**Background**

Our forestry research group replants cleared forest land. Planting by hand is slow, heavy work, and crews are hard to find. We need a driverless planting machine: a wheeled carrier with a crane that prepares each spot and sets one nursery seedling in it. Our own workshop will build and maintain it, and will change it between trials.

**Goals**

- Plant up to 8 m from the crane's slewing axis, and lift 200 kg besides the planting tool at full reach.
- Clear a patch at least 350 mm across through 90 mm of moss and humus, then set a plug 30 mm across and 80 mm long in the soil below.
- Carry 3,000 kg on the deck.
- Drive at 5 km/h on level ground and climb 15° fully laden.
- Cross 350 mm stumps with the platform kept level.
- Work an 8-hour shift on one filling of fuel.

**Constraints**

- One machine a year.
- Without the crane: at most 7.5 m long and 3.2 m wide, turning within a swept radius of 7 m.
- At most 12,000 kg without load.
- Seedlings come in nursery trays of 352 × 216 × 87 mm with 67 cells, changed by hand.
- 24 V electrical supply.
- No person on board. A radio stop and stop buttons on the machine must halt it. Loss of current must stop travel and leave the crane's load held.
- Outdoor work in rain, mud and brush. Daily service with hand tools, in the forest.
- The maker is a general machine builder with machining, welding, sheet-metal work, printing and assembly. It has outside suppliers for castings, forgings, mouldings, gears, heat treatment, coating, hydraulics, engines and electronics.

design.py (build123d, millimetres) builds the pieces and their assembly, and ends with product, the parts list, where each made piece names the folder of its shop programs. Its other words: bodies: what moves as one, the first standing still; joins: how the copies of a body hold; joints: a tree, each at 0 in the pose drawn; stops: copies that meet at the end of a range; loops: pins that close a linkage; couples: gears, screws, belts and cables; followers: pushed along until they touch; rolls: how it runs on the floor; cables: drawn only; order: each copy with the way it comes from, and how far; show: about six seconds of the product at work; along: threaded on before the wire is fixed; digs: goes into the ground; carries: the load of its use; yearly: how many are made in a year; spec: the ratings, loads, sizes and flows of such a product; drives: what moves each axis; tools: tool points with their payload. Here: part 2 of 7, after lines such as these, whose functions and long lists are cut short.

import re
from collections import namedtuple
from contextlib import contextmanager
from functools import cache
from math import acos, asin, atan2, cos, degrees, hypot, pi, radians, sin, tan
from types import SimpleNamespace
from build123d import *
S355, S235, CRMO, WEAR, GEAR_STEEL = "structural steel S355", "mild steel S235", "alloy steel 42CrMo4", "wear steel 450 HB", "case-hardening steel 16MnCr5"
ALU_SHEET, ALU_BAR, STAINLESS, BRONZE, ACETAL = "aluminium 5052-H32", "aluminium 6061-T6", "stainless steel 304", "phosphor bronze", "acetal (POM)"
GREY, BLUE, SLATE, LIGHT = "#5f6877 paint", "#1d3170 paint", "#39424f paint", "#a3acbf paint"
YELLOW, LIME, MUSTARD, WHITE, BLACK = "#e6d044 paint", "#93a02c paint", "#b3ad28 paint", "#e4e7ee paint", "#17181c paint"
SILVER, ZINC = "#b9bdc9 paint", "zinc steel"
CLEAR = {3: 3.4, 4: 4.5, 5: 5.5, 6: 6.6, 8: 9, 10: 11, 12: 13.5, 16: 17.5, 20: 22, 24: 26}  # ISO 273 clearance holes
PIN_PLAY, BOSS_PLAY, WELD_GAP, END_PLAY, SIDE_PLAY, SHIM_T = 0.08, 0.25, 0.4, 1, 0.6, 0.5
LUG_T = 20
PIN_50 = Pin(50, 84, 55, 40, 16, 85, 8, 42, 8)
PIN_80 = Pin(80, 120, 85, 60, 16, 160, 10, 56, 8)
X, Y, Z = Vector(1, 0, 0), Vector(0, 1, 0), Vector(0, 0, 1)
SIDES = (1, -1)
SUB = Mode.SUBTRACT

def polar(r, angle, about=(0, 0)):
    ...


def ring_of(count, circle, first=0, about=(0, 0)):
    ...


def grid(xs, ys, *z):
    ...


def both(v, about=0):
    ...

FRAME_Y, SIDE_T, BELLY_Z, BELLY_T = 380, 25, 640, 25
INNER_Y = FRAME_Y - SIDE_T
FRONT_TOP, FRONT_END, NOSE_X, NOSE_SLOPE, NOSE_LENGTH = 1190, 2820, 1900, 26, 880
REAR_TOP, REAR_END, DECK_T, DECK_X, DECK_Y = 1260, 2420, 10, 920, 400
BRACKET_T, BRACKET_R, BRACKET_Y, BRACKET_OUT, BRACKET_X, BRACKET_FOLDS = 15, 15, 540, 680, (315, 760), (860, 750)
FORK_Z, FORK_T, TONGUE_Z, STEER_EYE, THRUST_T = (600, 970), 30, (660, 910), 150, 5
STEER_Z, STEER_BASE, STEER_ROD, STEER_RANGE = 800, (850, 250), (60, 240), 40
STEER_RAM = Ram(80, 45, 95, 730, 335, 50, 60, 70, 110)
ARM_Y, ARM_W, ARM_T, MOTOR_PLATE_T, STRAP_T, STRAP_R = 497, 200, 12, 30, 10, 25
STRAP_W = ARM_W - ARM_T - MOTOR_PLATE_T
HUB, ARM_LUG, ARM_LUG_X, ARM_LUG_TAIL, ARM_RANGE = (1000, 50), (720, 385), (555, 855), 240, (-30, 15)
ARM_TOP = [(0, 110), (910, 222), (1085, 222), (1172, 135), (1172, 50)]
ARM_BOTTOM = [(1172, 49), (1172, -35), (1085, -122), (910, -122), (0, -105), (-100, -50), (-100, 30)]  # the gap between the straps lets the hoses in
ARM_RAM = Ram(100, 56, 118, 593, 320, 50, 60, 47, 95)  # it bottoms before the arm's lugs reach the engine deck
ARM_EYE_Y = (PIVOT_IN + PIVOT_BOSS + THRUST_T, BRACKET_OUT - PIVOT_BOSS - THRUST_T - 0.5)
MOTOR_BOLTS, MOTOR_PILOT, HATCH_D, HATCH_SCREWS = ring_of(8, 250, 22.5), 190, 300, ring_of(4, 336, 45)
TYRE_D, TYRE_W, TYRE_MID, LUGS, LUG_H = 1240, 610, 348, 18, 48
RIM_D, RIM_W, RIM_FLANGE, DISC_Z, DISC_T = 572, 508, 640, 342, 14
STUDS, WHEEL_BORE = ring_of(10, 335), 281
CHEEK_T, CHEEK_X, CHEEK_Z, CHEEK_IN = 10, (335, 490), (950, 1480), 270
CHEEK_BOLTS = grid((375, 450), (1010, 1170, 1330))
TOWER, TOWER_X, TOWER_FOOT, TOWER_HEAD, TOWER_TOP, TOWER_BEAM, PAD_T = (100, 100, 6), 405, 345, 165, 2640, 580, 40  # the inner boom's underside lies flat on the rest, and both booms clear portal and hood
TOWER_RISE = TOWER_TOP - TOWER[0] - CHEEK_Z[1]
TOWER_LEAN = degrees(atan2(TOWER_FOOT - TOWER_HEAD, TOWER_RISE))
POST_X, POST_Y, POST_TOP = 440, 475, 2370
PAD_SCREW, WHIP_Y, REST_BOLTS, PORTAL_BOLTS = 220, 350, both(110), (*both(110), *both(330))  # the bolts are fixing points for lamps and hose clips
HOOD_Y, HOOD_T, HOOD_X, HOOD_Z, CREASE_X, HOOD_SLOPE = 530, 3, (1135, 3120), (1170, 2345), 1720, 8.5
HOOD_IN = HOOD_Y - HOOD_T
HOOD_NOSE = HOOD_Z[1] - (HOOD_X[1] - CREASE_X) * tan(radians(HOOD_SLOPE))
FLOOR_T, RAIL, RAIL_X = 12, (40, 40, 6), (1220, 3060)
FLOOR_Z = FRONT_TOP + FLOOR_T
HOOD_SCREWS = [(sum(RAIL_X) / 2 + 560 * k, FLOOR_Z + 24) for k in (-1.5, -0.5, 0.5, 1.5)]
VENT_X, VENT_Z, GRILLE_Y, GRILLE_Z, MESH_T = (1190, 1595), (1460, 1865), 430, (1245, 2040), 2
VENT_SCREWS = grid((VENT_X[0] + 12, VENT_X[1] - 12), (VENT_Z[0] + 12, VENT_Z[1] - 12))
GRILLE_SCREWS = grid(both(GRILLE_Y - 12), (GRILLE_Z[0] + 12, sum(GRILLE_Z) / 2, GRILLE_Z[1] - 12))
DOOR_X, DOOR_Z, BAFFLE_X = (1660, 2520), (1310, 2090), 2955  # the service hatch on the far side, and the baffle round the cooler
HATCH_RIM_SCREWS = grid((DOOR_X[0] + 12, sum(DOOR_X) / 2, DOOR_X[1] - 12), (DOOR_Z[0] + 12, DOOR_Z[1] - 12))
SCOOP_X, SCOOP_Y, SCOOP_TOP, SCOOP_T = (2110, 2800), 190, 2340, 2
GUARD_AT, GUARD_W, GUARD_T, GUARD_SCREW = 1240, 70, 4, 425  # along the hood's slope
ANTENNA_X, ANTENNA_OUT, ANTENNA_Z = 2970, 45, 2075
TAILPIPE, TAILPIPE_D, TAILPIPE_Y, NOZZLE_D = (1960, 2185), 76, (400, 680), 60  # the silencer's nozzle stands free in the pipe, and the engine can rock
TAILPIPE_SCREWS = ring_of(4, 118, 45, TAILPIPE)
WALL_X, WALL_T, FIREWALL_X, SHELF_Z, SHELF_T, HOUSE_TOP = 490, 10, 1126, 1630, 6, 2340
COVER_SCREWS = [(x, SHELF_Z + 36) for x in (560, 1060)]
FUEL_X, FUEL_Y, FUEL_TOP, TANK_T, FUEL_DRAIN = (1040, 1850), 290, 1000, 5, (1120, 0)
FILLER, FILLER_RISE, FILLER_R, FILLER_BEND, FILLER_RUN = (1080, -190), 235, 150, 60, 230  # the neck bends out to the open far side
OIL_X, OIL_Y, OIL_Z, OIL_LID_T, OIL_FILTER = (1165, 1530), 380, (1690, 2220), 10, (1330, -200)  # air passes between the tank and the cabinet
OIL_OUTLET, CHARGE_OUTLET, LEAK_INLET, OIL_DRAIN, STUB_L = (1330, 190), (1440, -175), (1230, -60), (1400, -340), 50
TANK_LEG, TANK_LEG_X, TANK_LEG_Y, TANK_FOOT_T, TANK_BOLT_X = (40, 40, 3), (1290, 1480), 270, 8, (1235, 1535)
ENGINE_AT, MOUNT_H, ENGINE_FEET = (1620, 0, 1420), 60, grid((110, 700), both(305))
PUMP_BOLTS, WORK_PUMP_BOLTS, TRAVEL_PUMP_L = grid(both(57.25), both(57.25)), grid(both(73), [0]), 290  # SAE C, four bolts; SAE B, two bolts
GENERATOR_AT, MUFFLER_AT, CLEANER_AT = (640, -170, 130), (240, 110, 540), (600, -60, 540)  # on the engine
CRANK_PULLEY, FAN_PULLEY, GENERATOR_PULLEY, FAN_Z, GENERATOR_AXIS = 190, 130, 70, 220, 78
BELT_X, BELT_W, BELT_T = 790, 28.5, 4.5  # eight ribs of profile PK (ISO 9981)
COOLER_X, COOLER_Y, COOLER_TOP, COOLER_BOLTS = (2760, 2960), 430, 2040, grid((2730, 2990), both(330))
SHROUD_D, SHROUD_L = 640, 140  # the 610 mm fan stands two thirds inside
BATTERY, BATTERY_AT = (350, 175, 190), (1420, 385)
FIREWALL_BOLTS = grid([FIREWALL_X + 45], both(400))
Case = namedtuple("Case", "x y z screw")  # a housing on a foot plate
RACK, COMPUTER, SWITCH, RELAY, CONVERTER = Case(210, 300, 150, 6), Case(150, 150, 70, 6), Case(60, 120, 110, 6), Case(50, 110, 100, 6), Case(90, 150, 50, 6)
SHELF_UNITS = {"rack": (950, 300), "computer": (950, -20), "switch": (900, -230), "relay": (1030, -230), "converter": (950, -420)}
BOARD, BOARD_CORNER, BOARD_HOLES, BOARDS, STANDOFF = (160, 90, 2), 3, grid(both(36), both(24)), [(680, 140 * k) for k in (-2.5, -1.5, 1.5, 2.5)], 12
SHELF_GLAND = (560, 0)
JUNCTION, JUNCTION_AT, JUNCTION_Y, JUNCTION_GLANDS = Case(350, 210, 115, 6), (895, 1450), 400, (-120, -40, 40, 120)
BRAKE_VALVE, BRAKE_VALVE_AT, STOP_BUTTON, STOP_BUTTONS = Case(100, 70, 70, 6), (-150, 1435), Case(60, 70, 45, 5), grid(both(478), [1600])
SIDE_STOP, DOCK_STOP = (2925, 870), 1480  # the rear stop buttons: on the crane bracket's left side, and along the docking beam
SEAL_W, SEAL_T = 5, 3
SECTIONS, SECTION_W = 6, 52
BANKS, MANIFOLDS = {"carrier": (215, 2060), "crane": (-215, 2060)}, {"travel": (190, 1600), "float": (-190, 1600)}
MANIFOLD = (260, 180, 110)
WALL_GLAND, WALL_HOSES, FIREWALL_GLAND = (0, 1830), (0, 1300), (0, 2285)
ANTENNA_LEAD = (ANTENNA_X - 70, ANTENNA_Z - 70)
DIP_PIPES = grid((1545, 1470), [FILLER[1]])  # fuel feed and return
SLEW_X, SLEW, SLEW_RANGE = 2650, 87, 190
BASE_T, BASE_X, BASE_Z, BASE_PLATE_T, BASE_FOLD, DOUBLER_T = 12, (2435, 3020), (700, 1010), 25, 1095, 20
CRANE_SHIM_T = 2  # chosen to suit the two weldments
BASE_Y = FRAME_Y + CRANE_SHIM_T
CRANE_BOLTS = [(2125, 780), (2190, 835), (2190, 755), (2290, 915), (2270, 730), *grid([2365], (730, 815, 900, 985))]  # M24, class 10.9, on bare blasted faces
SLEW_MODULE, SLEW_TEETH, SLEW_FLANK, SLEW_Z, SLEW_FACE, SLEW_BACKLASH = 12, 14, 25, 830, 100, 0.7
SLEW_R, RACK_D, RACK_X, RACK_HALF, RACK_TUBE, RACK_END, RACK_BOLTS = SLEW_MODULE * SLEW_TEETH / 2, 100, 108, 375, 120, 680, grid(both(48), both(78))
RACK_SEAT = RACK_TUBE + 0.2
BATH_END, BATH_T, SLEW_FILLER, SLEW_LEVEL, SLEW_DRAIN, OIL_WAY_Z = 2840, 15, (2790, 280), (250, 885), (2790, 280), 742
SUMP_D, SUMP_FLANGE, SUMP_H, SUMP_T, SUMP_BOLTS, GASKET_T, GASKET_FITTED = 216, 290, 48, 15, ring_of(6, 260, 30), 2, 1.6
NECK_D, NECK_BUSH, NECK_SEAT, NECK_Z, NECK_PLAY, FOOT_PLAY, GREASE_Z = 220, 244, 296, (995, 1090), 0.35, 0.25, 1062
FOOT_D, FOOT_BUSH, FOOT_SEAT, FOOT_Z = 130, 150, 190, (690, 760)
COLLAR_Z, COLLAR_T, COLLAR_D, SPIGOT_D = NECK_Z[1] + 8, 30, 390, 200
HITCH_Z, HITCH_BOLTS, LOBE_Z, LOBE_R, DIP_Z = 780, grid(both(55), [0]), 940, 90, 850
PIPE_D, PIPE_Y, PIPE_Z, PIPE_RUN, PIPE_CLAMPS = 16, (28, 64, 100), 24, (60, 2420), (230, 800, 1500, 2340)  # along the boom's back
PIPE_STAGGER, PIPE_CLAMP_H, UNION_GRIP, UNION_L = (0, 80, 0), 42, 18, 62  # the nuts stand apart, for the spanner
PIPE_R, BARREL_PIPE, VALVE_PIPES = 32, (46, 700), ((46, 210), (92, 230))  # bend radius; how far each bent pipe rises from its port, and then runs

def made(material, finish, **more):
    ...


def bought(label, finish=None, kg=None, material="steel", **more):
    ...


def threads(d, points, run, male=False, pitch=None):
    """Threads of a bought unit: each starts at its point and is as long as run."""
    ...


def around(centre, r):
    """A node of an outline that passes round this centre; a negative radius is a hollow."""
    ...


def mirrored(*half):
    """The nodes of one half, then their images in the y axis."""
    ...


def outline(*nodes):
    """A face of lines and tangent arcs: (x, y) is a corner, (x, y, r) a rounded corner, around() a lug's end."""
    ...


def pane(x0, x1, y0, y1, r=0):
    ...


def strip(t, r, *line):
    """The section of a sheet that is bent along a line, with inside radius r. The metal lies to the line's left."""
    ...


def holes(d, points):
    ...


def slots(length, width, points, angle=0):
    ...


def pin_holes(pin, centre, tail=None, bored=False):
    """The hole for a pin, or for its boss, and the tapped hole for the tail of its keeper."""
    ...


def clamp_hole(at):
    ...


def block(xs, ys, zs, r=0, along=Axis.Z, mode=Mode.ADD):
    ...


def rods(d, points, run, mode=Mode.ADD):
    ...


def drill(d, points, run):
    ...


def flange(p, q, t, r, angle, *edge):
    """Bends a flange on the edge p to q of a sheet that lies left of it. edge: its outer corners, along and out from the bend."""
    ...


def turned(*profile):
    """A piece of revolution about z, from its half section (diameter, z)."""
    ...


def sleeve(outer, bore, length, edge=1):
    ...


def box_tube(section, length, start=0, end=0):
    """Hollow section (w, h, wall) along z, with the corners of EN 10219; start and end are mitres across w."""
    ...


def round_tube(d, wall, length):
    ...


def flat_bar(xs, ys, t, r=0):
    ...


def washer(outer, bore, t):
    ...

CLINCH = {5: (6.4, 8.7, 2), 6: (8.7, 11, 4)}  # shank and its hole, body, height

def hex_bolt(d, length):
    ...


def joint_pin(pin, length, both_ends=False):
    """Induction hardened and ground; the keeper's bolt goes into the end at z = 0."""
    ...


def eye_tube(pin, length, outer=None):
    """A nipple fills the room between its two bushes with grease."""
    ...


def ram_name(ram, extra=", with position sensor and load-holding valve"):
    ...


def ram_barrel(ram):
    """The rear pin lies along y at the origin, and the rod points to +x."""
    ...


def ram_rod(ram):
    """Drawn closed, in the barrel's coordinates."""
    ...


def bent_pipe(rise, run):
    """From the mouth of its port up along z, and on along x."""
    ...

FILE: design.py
@made(S355, GREY)
def make_steering_anchor():
    wall = INNER_Y - STEER_BASE[1]
    with BuildPart() as part:
        with BuildSketch():
            add(outline((140, wall), (-55, wall), around((0, 0), 55)))
            pin_holes(PIN_50, (0, 0), 55, bored=True)
            clamp_hole(polar(PIN_50.tail, 105))
        extrude(amount=LUG_T)
    return part.part


@made(CRMO, "steel")
def make_steering_pin():
    return joint_pin(PIN_80, FORK_Z[1] + FORK_T - FORK_Z[0])


@made(CRMO, "steel")
def make_steering_rod_pin():
    return joint_pin(PIN_50, TONGUE_Z[1] + FORK_T - TONGUE_Z[0])


@bought(ram_name(STEER_RAM), BLACK, 17)
def make_steering_barrel():
    return ram_barrel(STEER_RAM)


@bought(ram_name(STEER_RAM), "chrome", 11)
def make_steering_rod():
    return ram_rod(STEER_RAM)


# ---------------------------------------------------------------- wheel arms
def arm_outline():
    add(outline((-114, 55, 30), (-5, 124, 30), (908, 236, 30), (1091, 236, 30), (1186, 141, 30), (1186, -41, 30), (1091, -136, 30), (910, -136), (-4, -119, 30), (-114, -58, 30)))
    pin_holes(PIN_80, (0, 0))


@made(S355, GREY)
def make_arm_outer_plate():
    with BuildPart() as part:
        with BuildSketch():
            arm_outline()
            holes(MOTOR_PILOT + 0.5, [HUB])
            holes(CLEAR[20], [(HUB[0] + x, HUB[1] + z) for x, z in MOTOR_BOLTS])
        extrude(amount=MOTOR_PLATE_T)
    return part.part


@made(S355, GREY)
def make_arm_inner_plate():
    with BuildPart() as part:
        with BuildSketch():
            arm_outline()
            holes(HATCH_D, [HUB])
            holes(8, [(HUB[0] + x, HUB[1] + z) for x, z in HATCH_SCREWS])
        extrude(amount=ARM_T)
    return part.part


def arm_strap(line):
    with BuildPart() as part:
        with BuildSketch():
            add(strip(STRAP_T, STRAP_R, *line[::-1]))
        extrude(amount=STRAP_W)
    return part.part


@made(S355, GREY)
def make_arm_top_strap():
    return arm_strap(ARM_TOP)


@made(S355, GREY)
def make_arm_bottom_strap():
    return arm_strap(ARM_BOTTOM)


@made(S355, GREY)
def make_arm_eye():
    return eye_tube(PIN_80, ARM_EYE_Y[1] - ARM_EYE_Y[0])


def on_strap(ends, x, over=0):
    """A point on the outer face of a strap's long run, or so far over it."""
    (x0, z0), (x1, z1) = ends
    slope = (z1 - z0) / (x1 - x0)
    return x, z0 + slope * (x - x0) + over * hypot(1, slope)


@made(S355, GREY)
def make_arm_web():  # from strap to strap under the outer lug
    xs = (ARM_LUG_X[0] - 30, ARM_LUG_X[1])
    with BuildPart() as part:
        with BuildSketch():
            add(outline(*(on_strap(ARM_BOTTOM[3:5], x, STRAP_T) for x in xs), *(on_strap(ARM_TOP[:2], x, -STRAP_T) for x in xs[::-1])))
        extrude(amount=ARM_T)
    return part.part


@made(S355, GREY)
def make_arm_lug():
    with BuildPart() as part:
        with BuildSketch():
            add(outline(*(on_strap(ARM_TOP[:2], x) for x in ARM_LUG_X), around(ARM_LUG, 52)))
            pin_holes(PIN_50, ARM_LUG, ARM_LUG_TAIL, bored=True)
            clamp_hole(polar(PIN_50.tail, -60, ARM_LUG))
        extrude(amount=LUG_T)
    return part.part


@made(S235, GREY)
def make_arm_hatch():
    with BuildPart() as part:
        with BuildSketch():
            Circle(182)
            holes(CLEAR[8], HATCH_SCREWS)
        extrude(amount=3)
    return part.part


@bought(ram_name(ARM_RAM), BLACK, 19)
def make_arm_barrel():
    return ram_barrel(ARM_RAM)


@bought(ram_name(ARM_RAM), "chrome", 13)
def make_arm_rod():
    return ram_rod(ARM_RAM)


# ---------------------------------------------------------------- wheels
HUB_MOTOR = "radial piston hub motor 2000 cm3, 400 bar, turning case, with taper roller bearings, face seal, speed sensor and spring-applied disc brake"


@bought(HUB_MOTOR, BLACK, 62, threads=threads(20, MOTOR_BOLTS, Z * 36))
def make_hub_motor_shaft():
    with BuildPart() as part:
        add(turned((0, -70), (150, -70), (150, -20), (MOTOR_PILOT, -20), (MOTOR_PILOT, 0), (310, 0), (310, 48), (130, 48), (130, 200), (160, 200), (160, 260), (130, 260), (130, 320), (0, 320)))
        drill(20, MOTOR_BOLTS, Z * 36)
    return part.part


@bought(HUB_MOTOR, "#1f45a8 paint", 96, "ductile iron", threads=threads(22, [(*p, DISC_Z) for p in STUDS], Z * 50, True, 1.5))
def make_hub_motor_case():
    pilot = WHEEL_BORE - 0.2
    with BuildPart() as part:
        add(turned((130.1, 48.5), (290, 48.5), (290, 110), (370, 130), (370, 290), (390, 325), (390, DISC_Z), (pilot, DISC_Z), (pilot, DISC_Z + 40), (250, DISC_Z + 95, 30), (0, DISC_Z + 95),
                   (0, 321), (130.1, 321), (130.1, 260.2), (161, 260.2), (161, 199.8), (130.1, 199.8)))
        rods(22, [(*p, DISC_Z) for p in STUDS], Z * 50)
    return part.part


@bought("wheel nut M22 x 1.5, DIN 74361", "blackened steel", 0.16, threads=threads(22, [(0, 0, 0)], Z * 27, pitch=1.5))
def make_wheel_nut():
    with BuildPart() as part:
        with BuildSketch():
            RegularPolygon(16, 6, major_radius=False)
        extrude(amount=27)
        rods(46, [(0, 0, 0)], Z * 6)
        drill(22, [(0, 0, 0)], Z * 27)
    return part.part


@bought("forestry wheel rim 20.00 x 22.5, 10 holes on 335, with valve guard", "#14161f paint", 78)
def make_rim():
    a, b = both(RIM_W / 2, TYRE_MID)
    well, wall = RIM_D - 70, 20
    with BuildPart() as part:
        add(turned((RIM_FLANGE, a - 14), (RIM_FLANGE, a), (RIM_D, a), (RIM_D, a + 70), (well, a + 130), (well, b - 190), (RIM_D - 30, b - 160), (RIM_D, b - 70), (RIM_D, b), (RIM_FLANGE, b), (RIM_FLANGE, b + 14),
                   (RIM_D - wall, b + 14, 12), (RIM_D - wall, b - 68), (RIM_D - 30 - wall, b - 155), (well - wall, b - 186), (well - wall, DISC_Z + DISC_T), (WHEEL_BORE, DISC_Z + DISC_T), (WHEEL_BORE, DISC_Z),
                   (well - wall, DISC_Z), (well - wall, a + 126), (RIM_D - wall, a + 66), (RIM_D - wall, a - 14, 12)))
        drill(26, [(*p, DISC_Z) for p in STUDS], Z * DISC_T)
        block((235, RIM_D / 2 - 6), both(28), (b - 60, b - 5), 8, Axis.X)  # valve guard
    return part.part


BEAD_D = RIM_D - 12  # stretched onto the rim's seat


@bought("forestry tyre 600/55-22.5, 16 ply", "#33353b rubber", 145, "rubber")
def make_tyre():
    half, bead, crown = TYRE_W / 2, RIM_W / 2, TYRE_D - 2 * LUG_H
    image = lambda nodes: [(n[0], -n[1], *n[2:]) for n in reversed(nodes)]
    wall = [(BEAD_D, bead), (RIM_FLANGE + 6, bead), (RIM_FLANGE + 80, half - 6, 60), (crown - 110, half - 6), (crown - 45, half - 55), (crown, 130)]
    lining = [(crown - 80, 130), (crown - 170, bead), (RIM_FLANGE + 90, bead), (BEAD_D, bead - 36)]
    rows = [(-25, -10, 545, 625, 44), (70, -4, 545, 625, 56), (175, 1, 535, 614, 66), (half - 35, 3, 515, 596, 84), (half, 3.5, 505, 566, 90)]  # across, angle, root, top, width
    sections = [Wire.make_polygon([(low, -w / 2 - 12, z), (top, -w / 2, z), (top, w / 2, z), (low, w / 2 + 12, z)]).rotate(Axis.Z, angle) for z, angle, low, top, w in rows]
    lug = Solid.make_loft(sections, ruled=True) & Solid.make_cylinder(TYRE_D / 2, 2 * TYRE_W, Plane((0, 0, -TYRE_W), x_dir=-X, z_dir=Z))
    lugs = [(mirror(lug, Plane.XY) if k % 2 else lug).rotate(Axis.Z, 180 * k / LUGS) for k in range(2 * LUGS)]
    with BuildPart() as part:
        add(turned(*wall, *image(wall), *image(lining), *lining))
        add(lugs)
    return part.part


# ---------------------------------------------------------------- blue towers
@made(S355, BLUE)
def make_tower_cheek():
    middle, half = sum(CHEEK_X) / 2, (CHEEK_X[1] - CHEEK_X[0]) / 2
    with BuildPart() as part:
        with BuildSketch(Plane.YZ):
            add(strip(CHEEK_T, STRAP_R, (BRACKET_Y + CHEEK_T, CHEEK_Z[0]), (BRACKET_Y + CHEEK_T, CHEEK_Z[1]), (CHEEK_IN, CHEEK_Z[1])))
        extrude(amount=half, both=True)
        drill(CLEAR[12], [(x - middle, BRACKET_Y, z) for x, z in CHEEK_BOLTS], Y * CHEEK_T)
    return part.part


@made(S355, BLUE)
def make_tower_leg():
    return box_tube(TOWER, TOWER_RISE / cos(radians(TOWER_LEAN)), -TOWER_LEAN, -TOWER_LEAN)


@made(S355, BLUE)
def make_tower_beam():
    with BuildPart() as part:
        add(box_tube(TOWER, TOWER_BEAM))
        drill(6, [(TOWER[0] / 2, 0, z) for z in both(PAD_SCREW, TOWER_BEAM / 2)], -X * TOWER[2])
        drill(10, [(0, TOWER[1] / 2, TOWER_BEAM / 2 + y) for y in REST_BOLTS], -Y * TOWER[2])
    return part.part


@made("pine", "pine")
def make_boom_rest_pad():
    with BuildPart() as part:
        with BuildSketch():
            Rectangle(TOWER[0], TOWER_BEAM)
            holes(CLEAR[6], grid([0], both(PAD_SCREW)))
        extrude(amount=PAD_T)
    return part.part


@made(S355, BLUE)
def make_hood_post():
    return box_tube(TOWER, POST_TOP - TOWER[0] / 2 - CHEEK_Z[1], 0, 45)


@made(S355, BLUE)
def make_hood_beam():
    with BuildPart() as part:
        add(box_tube(TOWER, 2 * POST_Y, -45, 45))
        drill(10, [(0, -TOWER[1] / 2, POST_Y + y) for y in PORTAL_BOLTS], Y * TOWER[2])
    return part.part


@bought("Wi-Fi whip antenna 170 mm on a magnet foot", "black plastic", 0.15, "ASA")
def make_whip_antenna():
    return turned((0, 0), (50, 0), (50, 8), (16, 22), (12, 60), (7, 170), (0, 170))


# ---------------------------------------------------------------- engine bay
def feet(case):
    return grid(both(case.x / 2 + 10), both(case.y / 2 - 12))


def cased(case, r=6):
    """An electrical unit on a foot plate 4 thick; its socket stands on top."""
    with BuildPart() as part:
        block(both(case.x / 2 + 20), both(case.y / 2), (0, 4))
        block(both(case.x / 2), both(case.y / 2 - 1), (4, case.z), r)
        rods(24, [(0, 0, case.z)], Z * 12)
        drill(CLEAR[case.screw], feet(case), Z * 4)
    return part.part


@made(S355, GREY)
def make_engine_deck():
    with BuildPart() as part:
        with BuildSketch():
            add(pane(625, HOOD_X[1] - 8, *both(HOOD_IN), 6))
            add(outline(*((x, y, 40) for y, x in mirrored((350, 720), (350, 1020), (245, 1020), (245, 2480)))), mode=SUB)
            holes(CLEAR[16], [(ENGINE_AT[0] + x, y) for x, y in ENGINE_FEET])
            holes(10, COOLER_BOLTS + FIREWALL_BOLTS + grid(TANK_BOLT_X, both(TANK_LEG_Y)))
            holes(8, [(BATTERY_AT[0] + x, s * BATTERY_AT[1]) for x in both(BATTERY[0] / 2 + 28) for s in SIDES])
        extrude(amount=FLOOR_T)
    return part.part


@made(S235, GREY)
def make_hood_rail():
    with BuildPart() as part:
        with BuildSketch():
            w, h, t = RAIL
            add(outline((0, 0), (w, 0), (w, t), (t, t), (t, h), (0, h)))
        extrude(amount=RAIL_X[1] - RAIL_X[0])
        drill(6, [(0, z - FLOOR_Z, x - RAIL_X[0]) for x, z in HOOD_SCREWS], X * RAIL[2])
    return part.part


@made(S235, GREY)
def make_fuel_tank_shell():  # 150 litres
    floor = BELLY_Z + BELLY_T
    with BuildPart() as part:
        with BuildSketch():
            add(strip(TANK_T, 8, (FUEL_Y, floor), (FUEL_Y, FUEL_TOP), (-FUEL_Y, FUEL_TOP), (-FUEL_Y, floor)))
        extrude(amount=FUEL_X[1] - FUEL_X[0] - 2 * TANK_T)
        drill(60 + WELD_GAP, [(FILLER[1], FUEL_TOP, FILLER[0] - FUEL_X[0] - TANK_T)], -Y * TANK_T)
        drill(16 + WELD_GAP, [(y, FUEL_TOP, x - FUEL_X[0] - TANK_T) for x, y in DIP_PIPES], -Y * TANK_T)
    return part.part


@made(S235, GREY)
def make_fuel_tank_end():
    return flat_bar(both(FUEL_Y + 8), (BELLY_Z + BELLY_T, FUEL_TOP + 8), TANK_T)


FILLER_KNEE = Pos(0, -FILLER_R, FILLER_RISE) * Rot(FILLER_BEND, 0, 0) * Pos(0, FILLER_R, 0)
FILLER_MOUTH = FILLER_KNEE * Pos(0, 0, FILLER_RUN)


@made(S235, GREY)
def make_filler_neck():
    with BuildPart() as part:
        with BuildLine() as path:
            rise = Line((0, 0, 0), (0, 0, FILLER_RISE))
            bend = TangentArc(rise @ 1, FILLER_KNEE.position, tangent=Z)
            Line(bend @ 1, FILLER_MOUTH.position)
        with BuildSketch():
            Circle(30)
            Circle(27, mode=SUB)
        sweep(path=path.line)
    return part.part


@bought("weld-in fuel dip pipe 10 mm with collar and hose tail", "steel", 0.15, "mild steel S235")
def make_fuel_dip_pipe():
    foot = BELLY_Z + 60 - FUEL_TOP
    return turned((7, foot), (10, foot), (10, -10), (16, -10), (16, 0), (24, 0), (24, 10), (10, 10), (10, 35), (7, 35))


@bought("vented push-on fuel cap for a 60 mm neck", "black rubber", 0.1, "rubber NBR")
def make_filler_cap():
    return turned((58.2, -20), (76, -20), (76, 12, 4), (0, 12), (0, 0), (58.2, 0))


@bought("rubber buffer mount 100 x 60 M16, two studs 45 mm", "black rubber", 1.0, "rubber and steel", threads=threads(16, [(0, 0, 0)], -Z * 45, True) + threads(16, [(0, 0, MOUNT_H)], Z * 45, True))
def make_engine_mount():
    return turned((0, -45), (16, -45), (16, 0), (100, 0), (100, MOUNT_H), (16, MOUNT_H), (16, MOUNT_H + 45), (0, MOUNT_H + 45))


ENGINE_FOOT_Z = FLOOR_Z + MOUNT_H - ENGINE_AT[2]
ENGINE_TAPS = [(10, [Vector(GENERATOR_AT) + Z * z for z in both(95)], Y * 20), (10, [Vector(p) + X * x for p in (MUFFLER_AT, CLEANER_AT) for x in both(70)], -Z * 20), (12, [(0, *p) for p in PUMP_BOLTS], X * 25)]


@bought("diesel engine, 4 cylinders, 4.5 litres, 129 kW, with turbocharger, fan, starter, 24 V control unit and SAE 3 pump drive", "#2c3a33 paint", 560, "cast iron", threads=[t for tap in ENGINE_TAPS for t in threads(*tap)])
def make_engine():
    with BuildPart() as part:
        rods(450, [(0, 0, 0)], X * 130)  # flywheel housing
        block((130, 780), both(170), (-180, 330), 25)
        block((190, 740), both(135), (-370, -180), 45, Axis.X)  # sump
        block((140, 770), both(150), (330, 450), 15)
        block((150, 760), (-120, 140), (450, 540), 20)
        rods(90, [(200, 190, 380), (200, -185, 400)], X * 500)  # manifolds
        rods(170, [(400, 280, 370), (540, 280, 370)], X * 80)  # turbocharger
        rods(80, [(480, 280, 370)], X * 60)
        rods(110, [(130, -215, -40)], X * 260)  # starter
        rods(100, [(430, 210, 20), (550, 210, 20)], Z * 180)  # filters
        block((250, 450), (-205, -160), (90, 270), 8, Axis.Y)  # control unit
        rods(CRANK_PULLEY, [(780, 0, 0)], X * 50)
        rods(FAN_PULLEY, [(780, 0, FAN_Z)], X * 260)
        add([Solid.make_box(6, 120, 250, Plane((1000, -60, 270))).rotate(Axis((1003, 0, 0), Z), 25).rotate(Axis((0, 0, FAN_Z), X), 360 * k / 7) for k in range(7)])  # fan
        for x in (110, 700):
            block(both(45, x), both(350), (ENGINE_FOOT_Z, ENGINE_FOOT_Z + 20))
        drill(CLEAR[16], [(*p, ENGINE_FOOT_Z) for p in ENGINE_FEET], Z * 20)
        drill(127, [(0, 0, 0)], X * 14)
        for tap in ENGINE_TAPS:
            drill(*tap)
    return part.part


@bought("variable axial piston pump 110 cm3, closed circuit, 420 bar, with charge pump, 24 V control and through drive", BLACK, 80, "cast iron", threads=threads(12, [(*p, TRAVEL_PUMP_L) for p in WORK_PUMP_BOLTS], -Z * 25))
def make_travel_pump():
    with BuildPart() as part:
        rods(126.9, [(0, 0, -12)], Z * 12)
        block(both(75), both(75), (0, 20), 12)
        rods(120, [(0, 0, 20)], Z * 60)
        block(both(110), both(115), (80, TRAVEL_PUMP_L), 30)
        block(both(45), (115, 165), (110, 220), 8)
        drill(CLEAR[12], PUMP_BOLTS, Z * 20)
        drill(101.6, [(0, 0, TRAVEL_PUMP_L)], -Z * 11)
        drill(12, [(*p, TRAVEL_PUMP_L) for p in WORK_PUMP_BOLTS], -Z * 25)
    return part.part


@bought("variable axial piston pump 74 cm3, load sensing, 250 bar", BLACK, 36, "cast iron")
def make_work_pump():
    with BuildPart() as part:
        rods(101.5, [(0, 0, -9)], Z * 9)
        with BuildSketch():
            add(outline(around((-73, 0), 16), around((0, 0), 62), around((73, 0), 16), around((0, 0), 62)))
            holes(CLEAR[12], WORK_PUMP_BOLTS)
        extrude(amount=20)
        rods(110, [(0, 0, 20)], Z * 60)
        block(both(85), both(90), (80, 270), 35)
        block(both(35), (90, 130), (150, 250), 6)
    return part.part


@bought("generator 28 V 100 A with regulator", "aluminium", 8, "aluminium")
def make_generator():
    with BuildPart() as part:
        block(both(40), both(112), (0, 12))
        rods(140, [(-80, 0, GENERATOR_AXIS)], X * 190)
        rods(GENERATOR_PULLEY, [(110, 0, GENERATOR_AXIS)], X * 75)
        rods(GENERATOR_PULLEY + 12, [(BELT_X - GENERATOR_AT[0] + x, 0, GENERATOR_AXIS) for x in (-3, BELT_W)], X * 3)  # the pulley's rims
        drill(CLEAR[10], grid([0], both(95)), Z * 12)
    return part.part


@bought("elastic ribbed belt 8PK1175, stretch fit", "black rubber", 0.17, "rubber EPDM")
def make_fan_belt():  # from the crankshaft to fan and generator, drawn without its ribs
    pulleys = [((0, 0), CRANK_PULLEY), ((0, FAN_Z), FAN_PULLEY), ((GENERATOR_AT[1] - GENERATOR_AXIS, GENERATOR_AT[2]), GENERATOR_PULLEY)]
    with BuildPart() as part:
        with BuildSketch():
            add(outline(*(around(centre, d / 2 + BELT_T) for centre, d in pulleys)))
            add(outline(*(around(centre, d / 2) for centre, d in pulleys)), mode=SUB)
        extrude(amount=BELT_W)
    return part.part


def saddle(height):
    block(both(85), both(25), (0, 10))
    block(both(45), both(20), (10, height))
    drill(CLEAR[10], grid(both(70), [0]), Z * 10)


@bought("exhaust silencer with catalyst, 200 x 440, on its bracket", "stainless steel", 18, "stainless steel")
def make_silencer():
    x, y, z = TAILPIPE[0] - ENGINE_AT[0] - MUFFLER_AT[0], 100, TAILPIPE[1] - ENGINE_AT[2] - MUFFLER_AT[2]
    with BuildPart() as part:
        saddle(z - 40)
        rods(180, [(-240, 40, z - 10)], X * 440)
        rods(NOZZLE_D, [(x, y, z)], Y * 240)
        drill(NOZZLE_D - 4, [(x, y + 40, z)], Y * 200)
    return part.part


@bought("air cleaner 200 x 400, on its bracket", "black plastic", 5, "PP")
def make_air_cleaner():
    with BuildPart() as part:
        saddle(60)
        rods(190, [(0, -330, 140)], Y * 400)
    return part.part


@made(STAINLESS, "#4a4a4e paint")
def make_tailpipe():
    return round_tube(TAILPIPE_D, 2, TAILPIPE_Y[1] - TAILPIPE_Y[0])


@made(STAINLESS, "#4a4a4e paint")
def make_tailpipe_flange():
    with BuildPart() as part:
        with BuildSketch():
            with Locations(TAILPIPE):
                Circle(69)
            holes(TAILPIPE_D + WELD_GAP, [TAILPIPE])
            holes(CLEAR[5], TAILPIPE_SCREWS)
        extrude(amount=HOOD_T)
    return part.part


@bought("cooler pack for water, charge air and oil, 860 x 840, with fan shroud", BLACK, 95, "aluminium")
def make_cooler():
    with BuildPart() as part:
        block(COOLER_X, both(COOLER_Y), (FLOOR_Z + 8, COOLER_TOP), 10)
        for y in both(330):
            block((COOLER_X[0] - 50, COOLER_X[1] + 50), both(35, y), (FLOOR_Z, FLOOR_Z + 8))
        rods(SHROUD_D + 20, [(COOLER_X[0], 0, ENGINE_AT[2] + FAN_Z)], -X * SHROUD_L)
        drill(SHROUD_D, [(COOLER_X[0], 0, ENGINE_AT[2] + FAN_Z)], -X * SHROUD_L)
        drill(CLEAR[10], [(*p, FLOOR_Z) for p in COOLER_BOLTS], Z * 8)
    return part.part


@bought("lead-acid battery 12 V 100 Ah", "black plastic", 24, "PP")
def make_battery():
    with BuildPart() as part:
        block(both(BATTERY[0] / 2), both(BATTERY[1] / 2), (0, BATTERY[2]))
        chamfer(part.edges(), 5)
        rods(18, grid(both(140), [55], BATTERY[2]), Z * 18)
    return part.part


@made(S235, BLACK)
def make_battery_tray():
    y = BATTERY[1] / 2 + 0.3
    with BuildPart() as part:
        with BuildSketch(Plane.YZ):
            add(strip(3, 3, (y, 45), (y, 3), (-y, 3), (-y, 45)))
        extrude(amount=BATTERY[0] / 2 - 10, both=True)
    return part.part

@made(S235, BLACK)
def make_battery_strap():
    x, top = BATTERY[0] / 2 + 0.3, BATTERY[2] + 3
    with BuildPart() as part:
        with BuildSketch(Plane.XZ):
            add(strip(3, 4, (-x - 46, 0), (-x, 0), (-x, top), (x, top), (x, 0), (x + 46, 0)))
        extrude(amount=20, both=True)
        drill(CLEAR[8], grid(both(BATTERY[0] / 2 + 28), [0]), Z * 3)
    return part.part


# ---------------------------------------------------------------- valve wall, cabinet and oil tank
def bank_bolts(sections):
    return grid(both(sections * SECTION_W / 2 + 22), both(45))


def bank_ports(sections):
    """The mouths of each section's two work ports."""
    return [[Vector((k - (sections - 1) / 2) * SECTION_W, y, 128) for y in both(32)] for k in range(sections)]


def valve_bank(sections, piped=False):
    half = sections * SECTION_W / 2
    with BuildPart() as part:
        block(both(half + 36), both(60), (0, 20))
        block(both(half + 6), both(56), (20, 80))
        for a, b in bank_ports(sections):
            block(both(SECTION_W / 2 - 2, a.X), both(62), (20, 95))
            rods(40, [(a.X, -125, 56)], Y * 250)  # coils
            rods(27, [a, b], -Z * 33)
            if piped:
                drill(PIPE_D, [a, b], -Z * UNION_GRIP)  # cutting rings
        drill(CLEAR[10], bank_bolts(sections), Z * 20)
    return part.part


@bought("load-sensing proportional valve, 6 sections, 120 l/min, 24 V 0.8 A coils, with port relief valves and pressure sensors", ZINC, 42)
def make_valve_bank():
    return valve_bank(SECTIONS, piped=True)


@made(STAINLESS, "stainless steel")
def make_inner_valve_pipe():
    return bent_pipe(*VALVE_PIPES[0])


@made(STAINLESS, "stainless steel")
def make_outer_valve_pipe():
    return bent_pipe(*VALVE_PIPES[1])


MANIFOLD_BOLTS = grid(both(MANIFOLD[0] / 2 + 16), both(60))
MANIFOLD_PORTS = [[Vector(62 * k, y, MANIFOLD[2] + 36) for y in both(45)] for k in (-1.5, -0.5, 0.5, 1.5)]


@bought("flow divider and cross-over manifold for four circuits, 420 bar, 24 V 0.8 A coils", ZINC, 38)
def make_manifold():
    with BuildPart() as part:
        block(both(MANIFOLD[0] / 2 + 30), both(MANIFOLD[1] / 2), (0, 20))
        block(both(MANIFOLD[0] / 2), both(MANIFOLD[1] / 2), (20, MANIFOLD[2]), 5)
        rods(34, sum(MANIFOLD_PORTS, []), -Z * 36)
        with BuildSketch(Plane.XY.offset(MANIFOLD[2] + 12)):
            with Locations(*((p.X, p.Y) for p in sum(MANIFOLD_PORTS, []))):
                RegularPolygon(20.5, 6, major_radius=False, rotation=30)  # the hoses' swivel nuts
        extrude(amount=22)
        rods(40, grid(both(70), [MANIFOLD[1] / 2], 65), Y * 70)
        drill(CLEAR[10], MANIFOLD_BOLTS, Z * 20)
    return part.part


@bought("brake release valve, reducing to 30 bar, open to tank without current, 24 V 0.8 A coil", ZINC, 3)
def make_brake_valve():
    return cased(BRAKE_VALVE)


@made(S355, "#8b8f98 paint")
def make_valve_wall():
    with BuildPart() as part:
        with BuildSketch():
            add(pane(*both(HOOD_IN - 2), FRONT_TOP, HOUSE_TOP))
            holes(10, [(y + u, z + v) for y, z in BANKS.values() for u, v in bank_bolts(SECTIONS)] + [(y + u, z + v) for y, z in MANIFOLDS.values() for u, v in MANIFOLD_BOLTS])
            holes(6, [(BRAKE_VALVE_AT[0] + u, BRAKE_VALVE_AT[1] + v) for u, v in feet(BRAKE_VALVE)])
            holes(70, [WALL_GLAND])
            slots(560, 130, [WALL_HOSES])
        extrude(amount=WALL_T)
    return part.part


@made(S235, GREY)
def make_cabinet_shelf():
    x0, x1 = WALL_X + WALL_T, FIREWALL_X
    with BuildPart() as part:
        with BuildSketch(Plane.YZ.offset(x0)):
            add(strip(SHELF_T, 8, (-HOOD_IN, SHELF_Z + 60), (-HOOD_IN, SHELF_Z - SHELF_T), (HOOD_IN, SHELF_Z - SHELF_T), (HOOD_IN, SHELF_Z + 60)))
        extrude(amount=x1 - x0)
        drill(6, [(x, -HOOD_Y, z) for x, z in COVER_SCREWS], Y * 2 * HOOD_Y)
        drill(6, [(x + u, y + v, SHELF_Z) for (x, y), case in zip(SHELF_UNITS.values(), (RACK, COMPUTER, SWITCH, RELAY, CONVERTER)) for u, v in feet(case)], -Z * SHELF_T)
        drill(3, [(x + u, y + v, SHELF_Z) for x, y in BOARDS for u, v in BOARD_HOLES], -Z * SHELF_T)
        drill(70, [(*SHELF_GLAND, SHELF_Z)], -Z * SHELF_T)
    return part.part


def grommet(hole, bore):
    """Pushed into a hole in the face z = 0. The inserts that close round each lead aren't drawn"""
    return turned((bore, 3), (hole + 10, 3, 2), (hole + 10, 0), (1.03 * hole, 0), (1.03 * hole, -10), (bore, -10))


@bought("push-in cable grommet for a 70 mm hole, with sealing insert, IP65", "black rubber", 0.02, "rubber NBR")
def make_large_grommet():
    return grommet(70, 64)


@bought("push-in cable grommet for a 50 mm hole, with sealing insert, IP65", "black rubber", 0.015, "rubber NBR")
def make_medium_grommet():
    return grommet(50, 38)


@bought("push-in cable grommet for a 14 mm hole", "black rubber", 0.002, "rubber EPDM")
def make_small_grommet():
    return grommet(14, 7)


@made(S235, GREY)
def make_firewall():
    with BuildPart() as part:
        with BuildSketch(Plane.XZ):
            add(strip(TANK_T, 8, (FIREWALL_X, HOUSE_TOP), (FIREWALL_X, FLOOR_Z), (FIREWALL_X + 70, FLOOR_Z)))
        extrude(amount=HOOD_IN - 2, both=True)
        block((FIREWALL_X - 1, FIREWALL_X + 80), both(260), (FLOOR_Z - 50, 1590), 30, Axis.X, SUB)  # for the pumps
        drill(CLEAR[10], [(*p, FLOOR_Z) for p in FIREWALL_BOLTS], Z * TANK_T)
        drill(50, [(FIREWALL_X, *FIREWALL_GLAND)], X * TANK_T)
    return part.part


@made(S235, GREY)
def make_oil_tank_shell():  # 140 litres
    back, nose = OIL_X
    with BuildPart() as part:
        with BuildSketch():
            add(strip(TANK_T, 8, (back, -OIL_Y), (nose, -OIL_Y), (nose, OIL_Y), (back, OIL_Y)))
        extrude(amount=OIL_Z[1] - OIL_Z[0])
    return part.part


@made(S235, GREY)
def make_oil_tank_back():
    return flat_bar(both(OIL_Y + 4), OIL_Z, TANK_T)


def oil_tank_plate():
    add(pane(OIL_X[0] - TANK_T - 8, OIL_X[1] + 8, *both(OIL_Y + 8)))


@made(S235, GREY)
def make_oil_tank_floor():
    with BuildPart() as part:
        with BuildSketch():
            oil_tank_plate()
            for s in SIDES:
                add(pane(FIREWALL_X + TANK_T, OIL_X[0], *both(50, s * TANK_LEG_Y)))  # these tabs steady it at the shelf's height
            holes(60 + WELD_GAP, [OIL_OUTLET])
            holes(32 + WELD_GAP, [CHARGE_OUTLET, LEAK_INLET, OIL_DRAIN])
        extrude(amount=TANK_T)
    return part.part


@made(S235, GREY)
def make_oil_tank_lid():
    with BuildPart() as part:
        with BuildSketch():
            oil_tank_plate()
            holes(104, [OIL_FILTER])
            holes(8, ring_of(4, 140, 45, OIL_FILTER))
        extrude(amount=OIL_LID_T)
    return part.part


@made(S235, GREY)
def make_oil_tank_leg():
    return box_tube(TANK_LEG, OIL_Z[0] - TANK_T - FLOOR_Z - TANK_FOOT_T)


@made(S235, GREY)
def make_oil_tank_foot():
    with BuildPart() as part:
        with BuildSketch():
            add(pane(TANK_BOLT_X[0] - 20, TANK_BOLT_X[1] + 20, *both(22), 5))
            holes(CLEAR[10], grid(TANK_BOLT_X, [0]))
        extrude(amount=TANK_FOOT_T)
    return part.part


@made(S235, GREY)
def make_suction_stub():
    return round_tube(60, 3, STUB_L)


@made(S235, GREY)
def make_small_stub():
    return round_tube(32, 3, STUB_L)


@bought("weld-in drain socket 32 mm with plug", "steel", 0.2, "mild steel S235")
def make_drain_socket():
    with BuildPart() as part:
        rods(32, [(0, 0, 0)], Z * 25)
        with Locations((0, 0, 25)):
            add(hex_bolt(16, 14))
    return part.part


@bought("tank-top return filter with flange seal, filler and breather, 250 l/min", "aluminium", 3.5, "aluminium")
def make_return_filter():
    with BuildPart() as part:
        add(turned((0, -300), (100, -300), (100, 0), (164, 0), (164, 10), (110, 10), (110, 80, 10), (0, 80)))
        drill(CLEAR[8], ring_of(4, 140, 45), Z * 10)
    return part.part


@made(S235, GREY)
def make_junction_box_plate():
    with BuildPart() as part:
        with BuildSketch():
            add(pane(JUNCTION_AT[0] - 205, JUNCTION_AT[0] + 205, 1320, SHELF_Z - SHELF_T))
            holes(6, [(JUNCTION_AT[0] + u, JUNCTION_AT[1] + v) for u, v in feet(JUNCTION)])
        extrude(amount=SHELF_T)
    return part.part


@bought("power distribution box 24 V with lockable 250 A battery isolator and fuses, IP66", "#cdd9ee plastic", 4, "PC")
def make_junction_box():
    with BuildPart() as part:
        block(both(JUNCTION.x / 2 + 20), both(JUNCTION.y / 2), (0, 4))
        block(both(JUNCTION.x / 2 - 3), both(JUNCTION.y / 2 - 4), (4, JUNCTION.z - 25), 10)
        block(both(JUNCTION.x / 2), both(JUNCTION.y / 2), (JUNCTION.z - 25, JUNCTION.z), 12)
        rods(26, grid(JUNCTION_GLANDS, [JUNCTION.y / 2 - 4], 45), Y * 24)  # glands
        drill(CLEAR[6], feet(JUNCTION), Z * 4)
    return part.part


@bought("real-time input and output rack, 18 bit, 24 V 40 W", "aluminium", 5, "aluminium")
def make_control_rack():
    return cased(RACK)


@bought("embedded graphics computer with RTK satellite receiver, 19 V 60 W", BLACK, 2, "aluminium")
def make_vision_computer():
    return cased(COMPUTER)


@bought("industrial network switch with Wi-Fi, 24 V 8 W", BLACK, 0.7, "aluminium")
def make_network_switch():
    return cased(SWITCH)


@bought("two-channel safety relay with contactor, 24 V 40 A", "yellow plastic", 0.6, "PA6")
def make_safety_relay():
    return cased(RELAY)


@bought("DC converter 24 V to 19 V, 150 W", "aluminium", 0.8, "aluminium")
def make_converter():
    return cased(CONVERTER)


@made("FR4", "green")
def make_valve_driver_board():  # eight low-side channels of 24 V, 0.8 A
    with BuildPart() as part:
        with BuildSketch():
            RectangleRounded(*BOARD[:2], BOARD_CORNER)
            holes(3.2, BOARD_HOLES)
        extrude(amount=BOARD[2])
    return part.part


@bought("spacer sleeve 3.2 x 6 x 12, brass", "brass", 0.002, "brass")
def make_board_spacer():
    return washer(6, 3.2, STANDOFF)


@made(ALU_SHEET, SILVER)
def make_cabinet_cover():
    with BuildPart() as part:
        with BuildSketch(Plane.YZ.offset(WALL_X + 1)):
            add(strip(HOOD_T, 4, (HOOD_Y, SHELF_Z - 10), (HOOD_Y, HOOD_Z[1]), (-HOOD_Y, HOOD_Z[1]), (-HOOD_Y, SHELF_Z - 10)))
        extrude(amount=HOOD_X[0] - WALL_X - 3)
        drill(CLEAR[6], [(x, -HOOD_Y, z) for x, z in COVER_SCREWS], Y * 2 * HOOD_Y)
    return part.part


@bought(f"self-adhesive sealing strip {SEAL_W} x {SEAL_T}, closed-cell EPDM foam", "black rubber", 0.01, "foam")
def make_cabinet_seal():
    """Up, over and down the edge of a wall; the cover squeezes it by a third."""
    y, foot = HOOD_IN - 2, SHELF_Z - SHELF_T
    with BuildPart() as part:
        with BuildSketch():
            add(outline(*mirrored((y + SEAL_T, foot), (y + SEAL_T, HOUSE_TOP + SEAL_T, 5))))
            add(pane(-y, y, foot, HOUSE_TOP), mode=SUB)
        extrude(amount=SEAL_W)
    return part.part


# ---------------------------------------------------------------- hood
def hood_side(tailpipe):
    with BuildPart() as part:
        with BuildSketch():
            add(outline((HOOD_X[0], HOOD_Z[0]), (HOOD_X[1], HOOD_Z[0]), (HOOD_X[1], HOOD_NOSE), (CREASE_X, HOOD_Z[1], 4 + HOOD_T), (HOOD_X[0], HOOD_Z[1])))
            add(pane(VENT_X[0] + 25, VENT_X[1] - 25, VENT_Z[0] + 25, VENT_Z[1] - 25, 10), mode=SUB)
            holes(CLINCH[5][0], VENT_SCREWS + (TAILPIPE_SCREWS if tailpipe else HATCH_RIM_SCREWS))
            holes(CLEAR[6], HOOD_SCREWS)
            holes(14, [ANTENNA_LEAD])
            if tailpipe:
                holes(TAILPIPE_D + 18, [TAILPIPE])
            else:
                add(pane(DOOR_X[0] + 25, DOOR_X[1] - 25, DOOR_Z[0] + 25, DOOR_Z[1] - 25, 30), mode=SUB)
        extrude(amount=HOOD_T)
    return part.part


@made(ALU_SHEET, SILVER)
def make_hood_side_left():
    return hood_side(True)


@made(ALU_SHEET, SILVER)
def make_hood_side_right():
    return hood_side(False)


@made(ALU_SHEET, SILVER)
def make_service_hatch():
    with BuildPart() as part:
        with BuildSketch():
            add(pane(*DOOR_X, *DOOR_Z, 10))
            holes(CLEAR[5], HATCH_RIM_SCREWS)
        extrude(amount=MESH_T)
    return part.part


@made(ALU_SHEET, SILVER)
def make_cooler_baffle():
    foot, top = FLOOR_Z + RAIL[1] + 8, int(HOOD_Z[1] - (BAFFLE_X + HOOD_T - CREASE_X) * tan(radians(HOOD_SLOPE))) - HOOD_T - 1
    with BuildPart() as part:
        with BuildSketch():
            add(pane(*both(HOOD_IN), foot, top))
            add(pane(*both(COOLER_Y + 6), FLOOR_Z, COOLER_TOP + 6, 6), mode=SUB)
        extrude(amount=HOOD_T)
    return part.part


@bought("emergency stop button in a housing, two channels, 24 V, IP66", "#f0c020 plastic", 0.25, "PC")
def make_stop_button():  # one at each front corner, away from the wheels and the steering joint, and one on each side at the rear
    with BuildPart() as part:
        add(cased(STOP_BUTTON, 10))
        rods(40, [(0, 0, STOP_BUTTON.z + 12)], Z * 14)
    return part.part


STOP_SCREWS = [(y + v, z + u) for y, z in STOP_BUTTONS for u, v in feet(STOP_BUTTON)]
HOOD_PLANE = Pos(CREASE_X, 0, HOOD_Z[1]) * Rot(0, HOOD_SLOPE, 0)
STEREO = Case(40, 175, 36, 5)


@made(ALU_SHEET, "#d5d8e6 paint")
def make_hood_top():
    end = HOOD_X[1] - HOOD_T
    with BuildPart() as part:
        with BuildSketch(Plane.XZ):
            add(strip(HOOD_T, 4, (end, HOOD_Z[1] - (end - CREASE_X) * tan(radians(HOOD_SLOPE))), (CREASE_X, HOOD_Z[1]), (HOOD_X[0], HOOD_Z[1])))
        extrude(amount=HOOD_IN, both=True)
        with BuildSketch(Plane(HOOD_PLANE)):
            add(pane(500, 1000, *both(SCOOP_Y - 20), 30))  # air inlet under the scoop
            with Locations(*grid([GUARD_AT], both(GUARD_SCREW))):
                Circle(CLINCH[6][0] / 2)
            with Locations(*[(GUARD_AT + x, y) for x, y in feet(STEREO)]):
                Circle(CLINCH[5][0] / 2)
            with Locations((GUARD_AT - 70, 0)):
                Circle(7)
        extrude(amount=-HOOD_T, mode=SUB)
    return part.part


@made(ALU_SHEET, SILVER)
def make_hood_front():
    with BuildPart() as part:
        with BuildSketch():
            add(pane(*both(HOOD_IN), HOOD_Z[0], HOOD_NOSE))
            add(pane(*both(GRILLE_Y - 25), GRILLE_Z[0] + 25, GRILLE_Z[1] - 25, 10), mode=SUB)
            holes(CLINCH[5][0], GRILLE_SCREWS + STOP_SCREWS)
            holes(12, STOP_BUTTONS)
        extrude(amount=HOOD_T)
    return part.part


@made(ALU_SHEET, "#d5d8e6 paint")
def make_hood_scoop():
    (x0, x1), r, fold = SCOOP_X, 3, 45
    gap = lambda x: SCOOP_TOP - HOOD_Z[1] + (x - CREASE_X) * tan(radians(HOOD_SLOPE)) - 0.2
    leg = lambda x: (gap(x) - r * (1 - cos(radians(fold)))) / sin(radians(fold))
    reach = (gap(x0) - r * (1 - cos(radians(fold))) - r * sin(radians(fold)) * tan(radians(HOOD_SLOPE))) / (sin(radians(fold)) * (1 + tan(radians(HOOD_SLOPE))))
    length, wing = x1 - x0 - 4, 0.66 * reach
    with BuildPart() as part:
        with BuildSketch():
            add(pane(x0, x1, *both(SCOOP_Y)))
        extrude(amount=SCOOP_T)
        flange((x0 + 4, -SCOOP_Y), (x1, -SCOOP_Y), SCOOP_T, r, -fold, (-wing, leg(x0 + 4 - wing)), (length, leg(x1)))
        flange((x1, SCOOP_Y), (x0 + 4, SCOOP_Y), SCOOP_T, r, -fold, (0, leg(x1)), (length + wing, leg(x0 + 4 - wing)))
        flange((x0, SCOOP_Y - 4), (x0, 4 - SCOOP_Y), SCOOP_T, r, -fold, (-wing, reach), (2 * SCOOP_Y - 8 + wing, reach))
    return part.part


def mesh(xs, zs, screws, columns, slot):
    width, rows = (xs[1] - xs[0] - 50) / columns, int((zs[1] - zs[0] - 60) / 22)
    with BuildPart() as part:
        with BuildSketch():
            add(pane(*xs, *zs, 6))
            holes(CLEAR[5], screws)
            with Locations((sum(xs) / 2, sum(zs) / 2)), GridLocations(width, 22, columns, rows):
                Rectangle(width - 14, slot, mode=SUB)
        extrude(amount=MESH_T)
    return part.part


@made(S235, "#2c3760 paint")
def make_side_vent():
    return mesh(VENT_X, VENT_Z, VENT_SCREWS, 2, 9)


@made(S235, "#1b2036 paint")
def make_grille():
    return mesh(both(GRILLE_Y), GRILLE_Z, GRILLE_SCREWS, 3, 16)


@made(S235, BLACK)
def make_camera_guard():
    with BuildPart() as part:
        with BuildSketch(Plane.YZ):
            add(strip(GUARD_T, 6, *((-y, z) for y, z in mirrored((GUARD_SCREW + 20, 0), (390, 0), (235, 180)))))
        extrude(amount=GUARD_W / 2, both=True)
        drill(CLEAR[6], grid([0], both(GUARD_SCREW)), Z * GUARD_T)
    return part.part


@bought("stereo camera with inertial sensor, USB, 5 V 2 W", "#26282d paint", 0.25, "aluminium")
def make_stereo_camera():
    with BuildPart() as part:
        block(both(STEREO.x / 2 + 18), both(STEREO.y / 2), (0, 4))
        block(both(STEREO.x / 2), both(STEREO.y / 2 - 1), (4, STEREO.z), 12, Axis.X)
        rods(20, grid([STEREO.x / 2], both(58), 20), X * 3)
        drill(CLEAR[5], feet(STEREO), Z * 4)
    return part.part


@made(ALU_SHEET, SILVER)
def make_antenna_bracket():
    with BuildPart() as part:
        with BuildSketch(Plane.YZ):
            add(strip(4, 5, (ANTENNA_OUT + 28, 0), (0, 0), (0, -70)))
        extrude(amount=35, both=True)
        drill(CLEAR[16], [(0, ANTENNA_OUT, 0)], -Z * 4)
    return part.part


@bought("satellite antenna 150 mm on a pole with a 5/8 inch stud", "#e8e4ae plastic", 0.7, "ASA", threads=threads(16, [(0, 0, 0)], -Z * 24, True))
def make_antenna():
    return turned((0, -24), (16, -24), (16, 0), (28, 0), (28, 20), (20, 24), (20, 180), (60, 192), (150, 196), (150, 208), (110, 226), (0, 226))


# ---------------------------------------------------------------- crane bracket and slew drive
def crane_bracket_side(s):
    """The flange of one slewing cylinder is bolted to each side."""
    with BuildPart() as part:
        with BuildSketch():
            add(outline((2070, 770, 25), (2230, 690, 40), (BASE_X[1], 690), (BASE_X[1], LOBE_Z + 50, 30), (2925, BASE_FOLD), (BASE_X[0], BASE_FOLD)))
            holes(CLEAR[24], CRANE_BOLTS)
            holes(RACK_TUBE + 6, grid(both(RACK_X, SLEW_X), [SLEW_Z]))
            holes(CLEAR[16], [(SLEW_X + s * RACK_X + x, SLEW_Z + z) for x, z in RACK_BOLTS])
            if s < 0:  # the stop button and its lead
                holes(5, [(SIDE_STOP[0] + x, SIDE_STOP[1] + z) for x, z in feet(STOP_BUTTON)])
                holes(12, [SIDE_STOP])
        extrude(amount=BASE_T)
        flange((2925, BASE_FOLD), (BASE_X[0], BASE_FOLD), BASE_T, 3 * BASE_T, 15 * s, (290, 210), (345, 210))
    return part.part


@made(S355, BLUE)
def make_crane_bracket_left():
    return crane_bracket_side(-1)


@made(S355, BLUE)
def make_crane_bracket_right():
    return crane_bracket_side(1)


@made(S355, BLUE)
def make_slew_doubler():  # the seat of a barrel; it takes the rack's thrust into floor and top
    with BuildPart() as part:
        with BuildSketch():
            add(pane(*both(75), BASE_Z[0] + BASE_PLATE_T - SLEW_Z, BASE_Z[1] - SLEW_Z))
            holes(RACK_SEAT, [(0, 0)])
            holes(16, RACK_BOLTS)
        extrude(amount=DOUBLER_T)
    return part.part


@made(S235, "steel")
def make_crane_shim():  # bare, and blasted like the faces that grip it
    with BuildPart() as part:
        with BuildSketch():
            add(outline((2080, 775, 20), (2235, 697, 40), (REAR_END - 5, 697), (REAR_END - 5, 1065)))
            holes(CLEAR[24], CRANE_BOLTS)
        extrude(amount=CRANE_SHIM_T)
    return part.part


@bought("ISO4017 M24x45", "blackened steel")
def make_black_bolt():
    return hex_bolt(24, 45)


def slew_plate(seat, plug, end, bolts=()):
    with BuildPart() as part:
        with BuildSketch():
            add(pane(BASE_X[0], end, *both(BASE_Y)))
            holes(seat + WELD_GAP, [(SLEW_X, 0)])
            holes(16, [plug])
            for x, y in bolts:
                holes(10, [(SLEW_X + x, y)])
        extrude(amount=BASE_PLATE_T)
    return part.part


@made(S355, BLUE)
def make_slew_floor():
    return slew_plate(FOOT_SEAT, SLEW_DRAIN, BASE_X[1] - DOUBLER_T, SUMP_BOLTS)


@made(S355, BLUE)
def make_slew_top():
    return slew_plate(NECK_SEAT, SLEW_FILLER, BATH_END + BATH_T + 10)


@made(S355, BLUE)
def make_slew_web():
    return flat_bar(both(BASE_Y), (BASE_Z[0] + BASE_PLATE_T, BASE_Z[1]), BASE_T)


@made(S355, BLUE)
def make_slew_rear_web():
    with BuildPart() as part:
        with BuildSketch():
            add(pane(*both(BASE_Y), BASE_Z[0] + BASE_PLATE_T, BASE_Z[1]))
            holes(16, [SLEW_LEVEL])
        extrude(amount=BATH_T)
    return part.part


def sump_blank():
    outer = SUMP_D + 16
    return turned((0, SUMP_H), (outer - 4, SUMP_H), (outer, SUMP_H - 2), (outer, SUMP_T), (SUMP_FLANGE, SUMP_T), (SUMP_FLANGE, 0), (SUMP_D, 0), (SUMP_D, SUMP_H - 8), (0, SUMP_H - 8))


@made(S355, BLUE)
def make_slew_sump():  # closes the oil bath under the spindle's foot
    with BuildPart() as part:
        add(sump_blank())
        drill(CLEAR[10], SUMP_BOLTS, Z * SUMP_T)
    return part.part


@bought(f"flange gasket {SUMP_D} x {SUMP_FLANGE} x {GASKET_T}, NBR rubber", "black rubber", 0.08, "rubber NBR")
def make_sump_gasket():
    with BuildPart() as part:
        add(washer(SUMP_FLANGE, SUMP_D, GASKET_T))
        drill(CLEAR[10], SUMP_BOLTS, Z * GASKET_T)
    return part.part


@made(S355, BLUE)
def make_crane_bracket_end():
    """Low, with a lobe at each side of the hitch."""
    with BuildPart() as part:
        with BuildSketch():
            add(outline(*mirrored((BASE_Y, 690), (BASE_Y, LOBE_Z, LOBE_R), (200, LOBE_Z, LOBE_R), (100, DIP_Z, LOBE_R))))
            holes(16, [(y, HITCH_Z) for y, _ in HITCH_BOLTS])
            holes(30, grid(both(290), [LOBE_Z - 75]) + grid(both(330), [BASE_Z[0] + BASE_PLATE_T + 16]))  # lashing eyes and drains
        extrude(amount=DOUBLER_T)
    return part.part


@made(S355, SLATE)
def make_neck_seat():
    with BuildPart() as part:
        add(sleeve(NECK_SEAT, NECK_BUSH, NECK_Z[1] - NECK_Z[0]))
        drill(6, [(0, 0, GREASE_Z - NECK_Z[0])], X * NECK_SEAT)
    return part.part


@bought("grease nipple M6, DIN 71412 A, straight", ZINC, 0.0031, ZINC, threads=threads(6, [(0, 0, 0)], -Z * 5.5, True))
def make_grease_nipple():
    with BuildPart() as part:
        add(turned((0, -5.5), (4.8, -5.5), (6, -4.9), (6, 3), (4.9, 4.4), (4.9, 5.8), (6.5, 6.8), (6.5, 7.9), (3.2, 10.5), (0, 10.5)))
        with BuildSketch():
            RegularPolygon(3.5, 6, major_radius=False, rotation=30)
        extrude(amount=3)
        drill(2.5, [(0, 0, -5.5)], Z * 8.5)
        drill(2, [(0, 0, 10)], Z)
        with Locations((0, 0, 9.6)):
            Sphere(0.9)  # the ball that closes it
    return part.part


@made(S355, BLUE)
def make_foot_seat():
    with BuildPart() as part:
        add(sleeve(FOOT_SEAT, FOOT_BUSH, FOOT_Z[1] - FOOT_Z[0]))
        drill(10, [(-FOOT_SEAT, 0, OIL_WAY_Z - FOOT_Z[0])], X * 2 * FOOT_SEAT)  # from the bath to the journal
    return part.part


def flanged_bush(bore, seat, rim, length, t):
    outer = seat + 0.09  # pressed in
    return turned((bore + 2, t), (rim, t), (rim, 0), (outer, 0), (outer, 2 - length), (outer - 2, -length), (bore + 2, -length), (bore, 1 - length), (bore, t - 1))


@made(BRONZE, "bronze")
def make_neck_bush():
    with BuildPart() as part:
        add(flanged_bush(NECK_D, NECK_BUSH, NECK_SEAT - 10, NECK_Z[1] - NECK_Z[0] - 5, COLLAR_Z - NECK_Z[1]))
        drill(10, [(0, 0, GREASE_Z - NECK_Z[1])], X * NECK_SEAT)
    return part.part


def foot_bush_blank():
    return flanged_bush(FOOT_D, FOOT_BUSH, FOOT_BUSH + 16, FOOT_Z[1] - FOOT_Z[0] - 5, 5)


@made(BRONZE, "bronze")
def make_foot_bush():
    with BuildPart() as part:
        add(foot_bush_blank())
        drill(10, [(-FOOT_SEAT, 0, OIL_WAY_Z - FOOT_Z[1])], X * 2 * FOOT_SEAT)
    return part.part
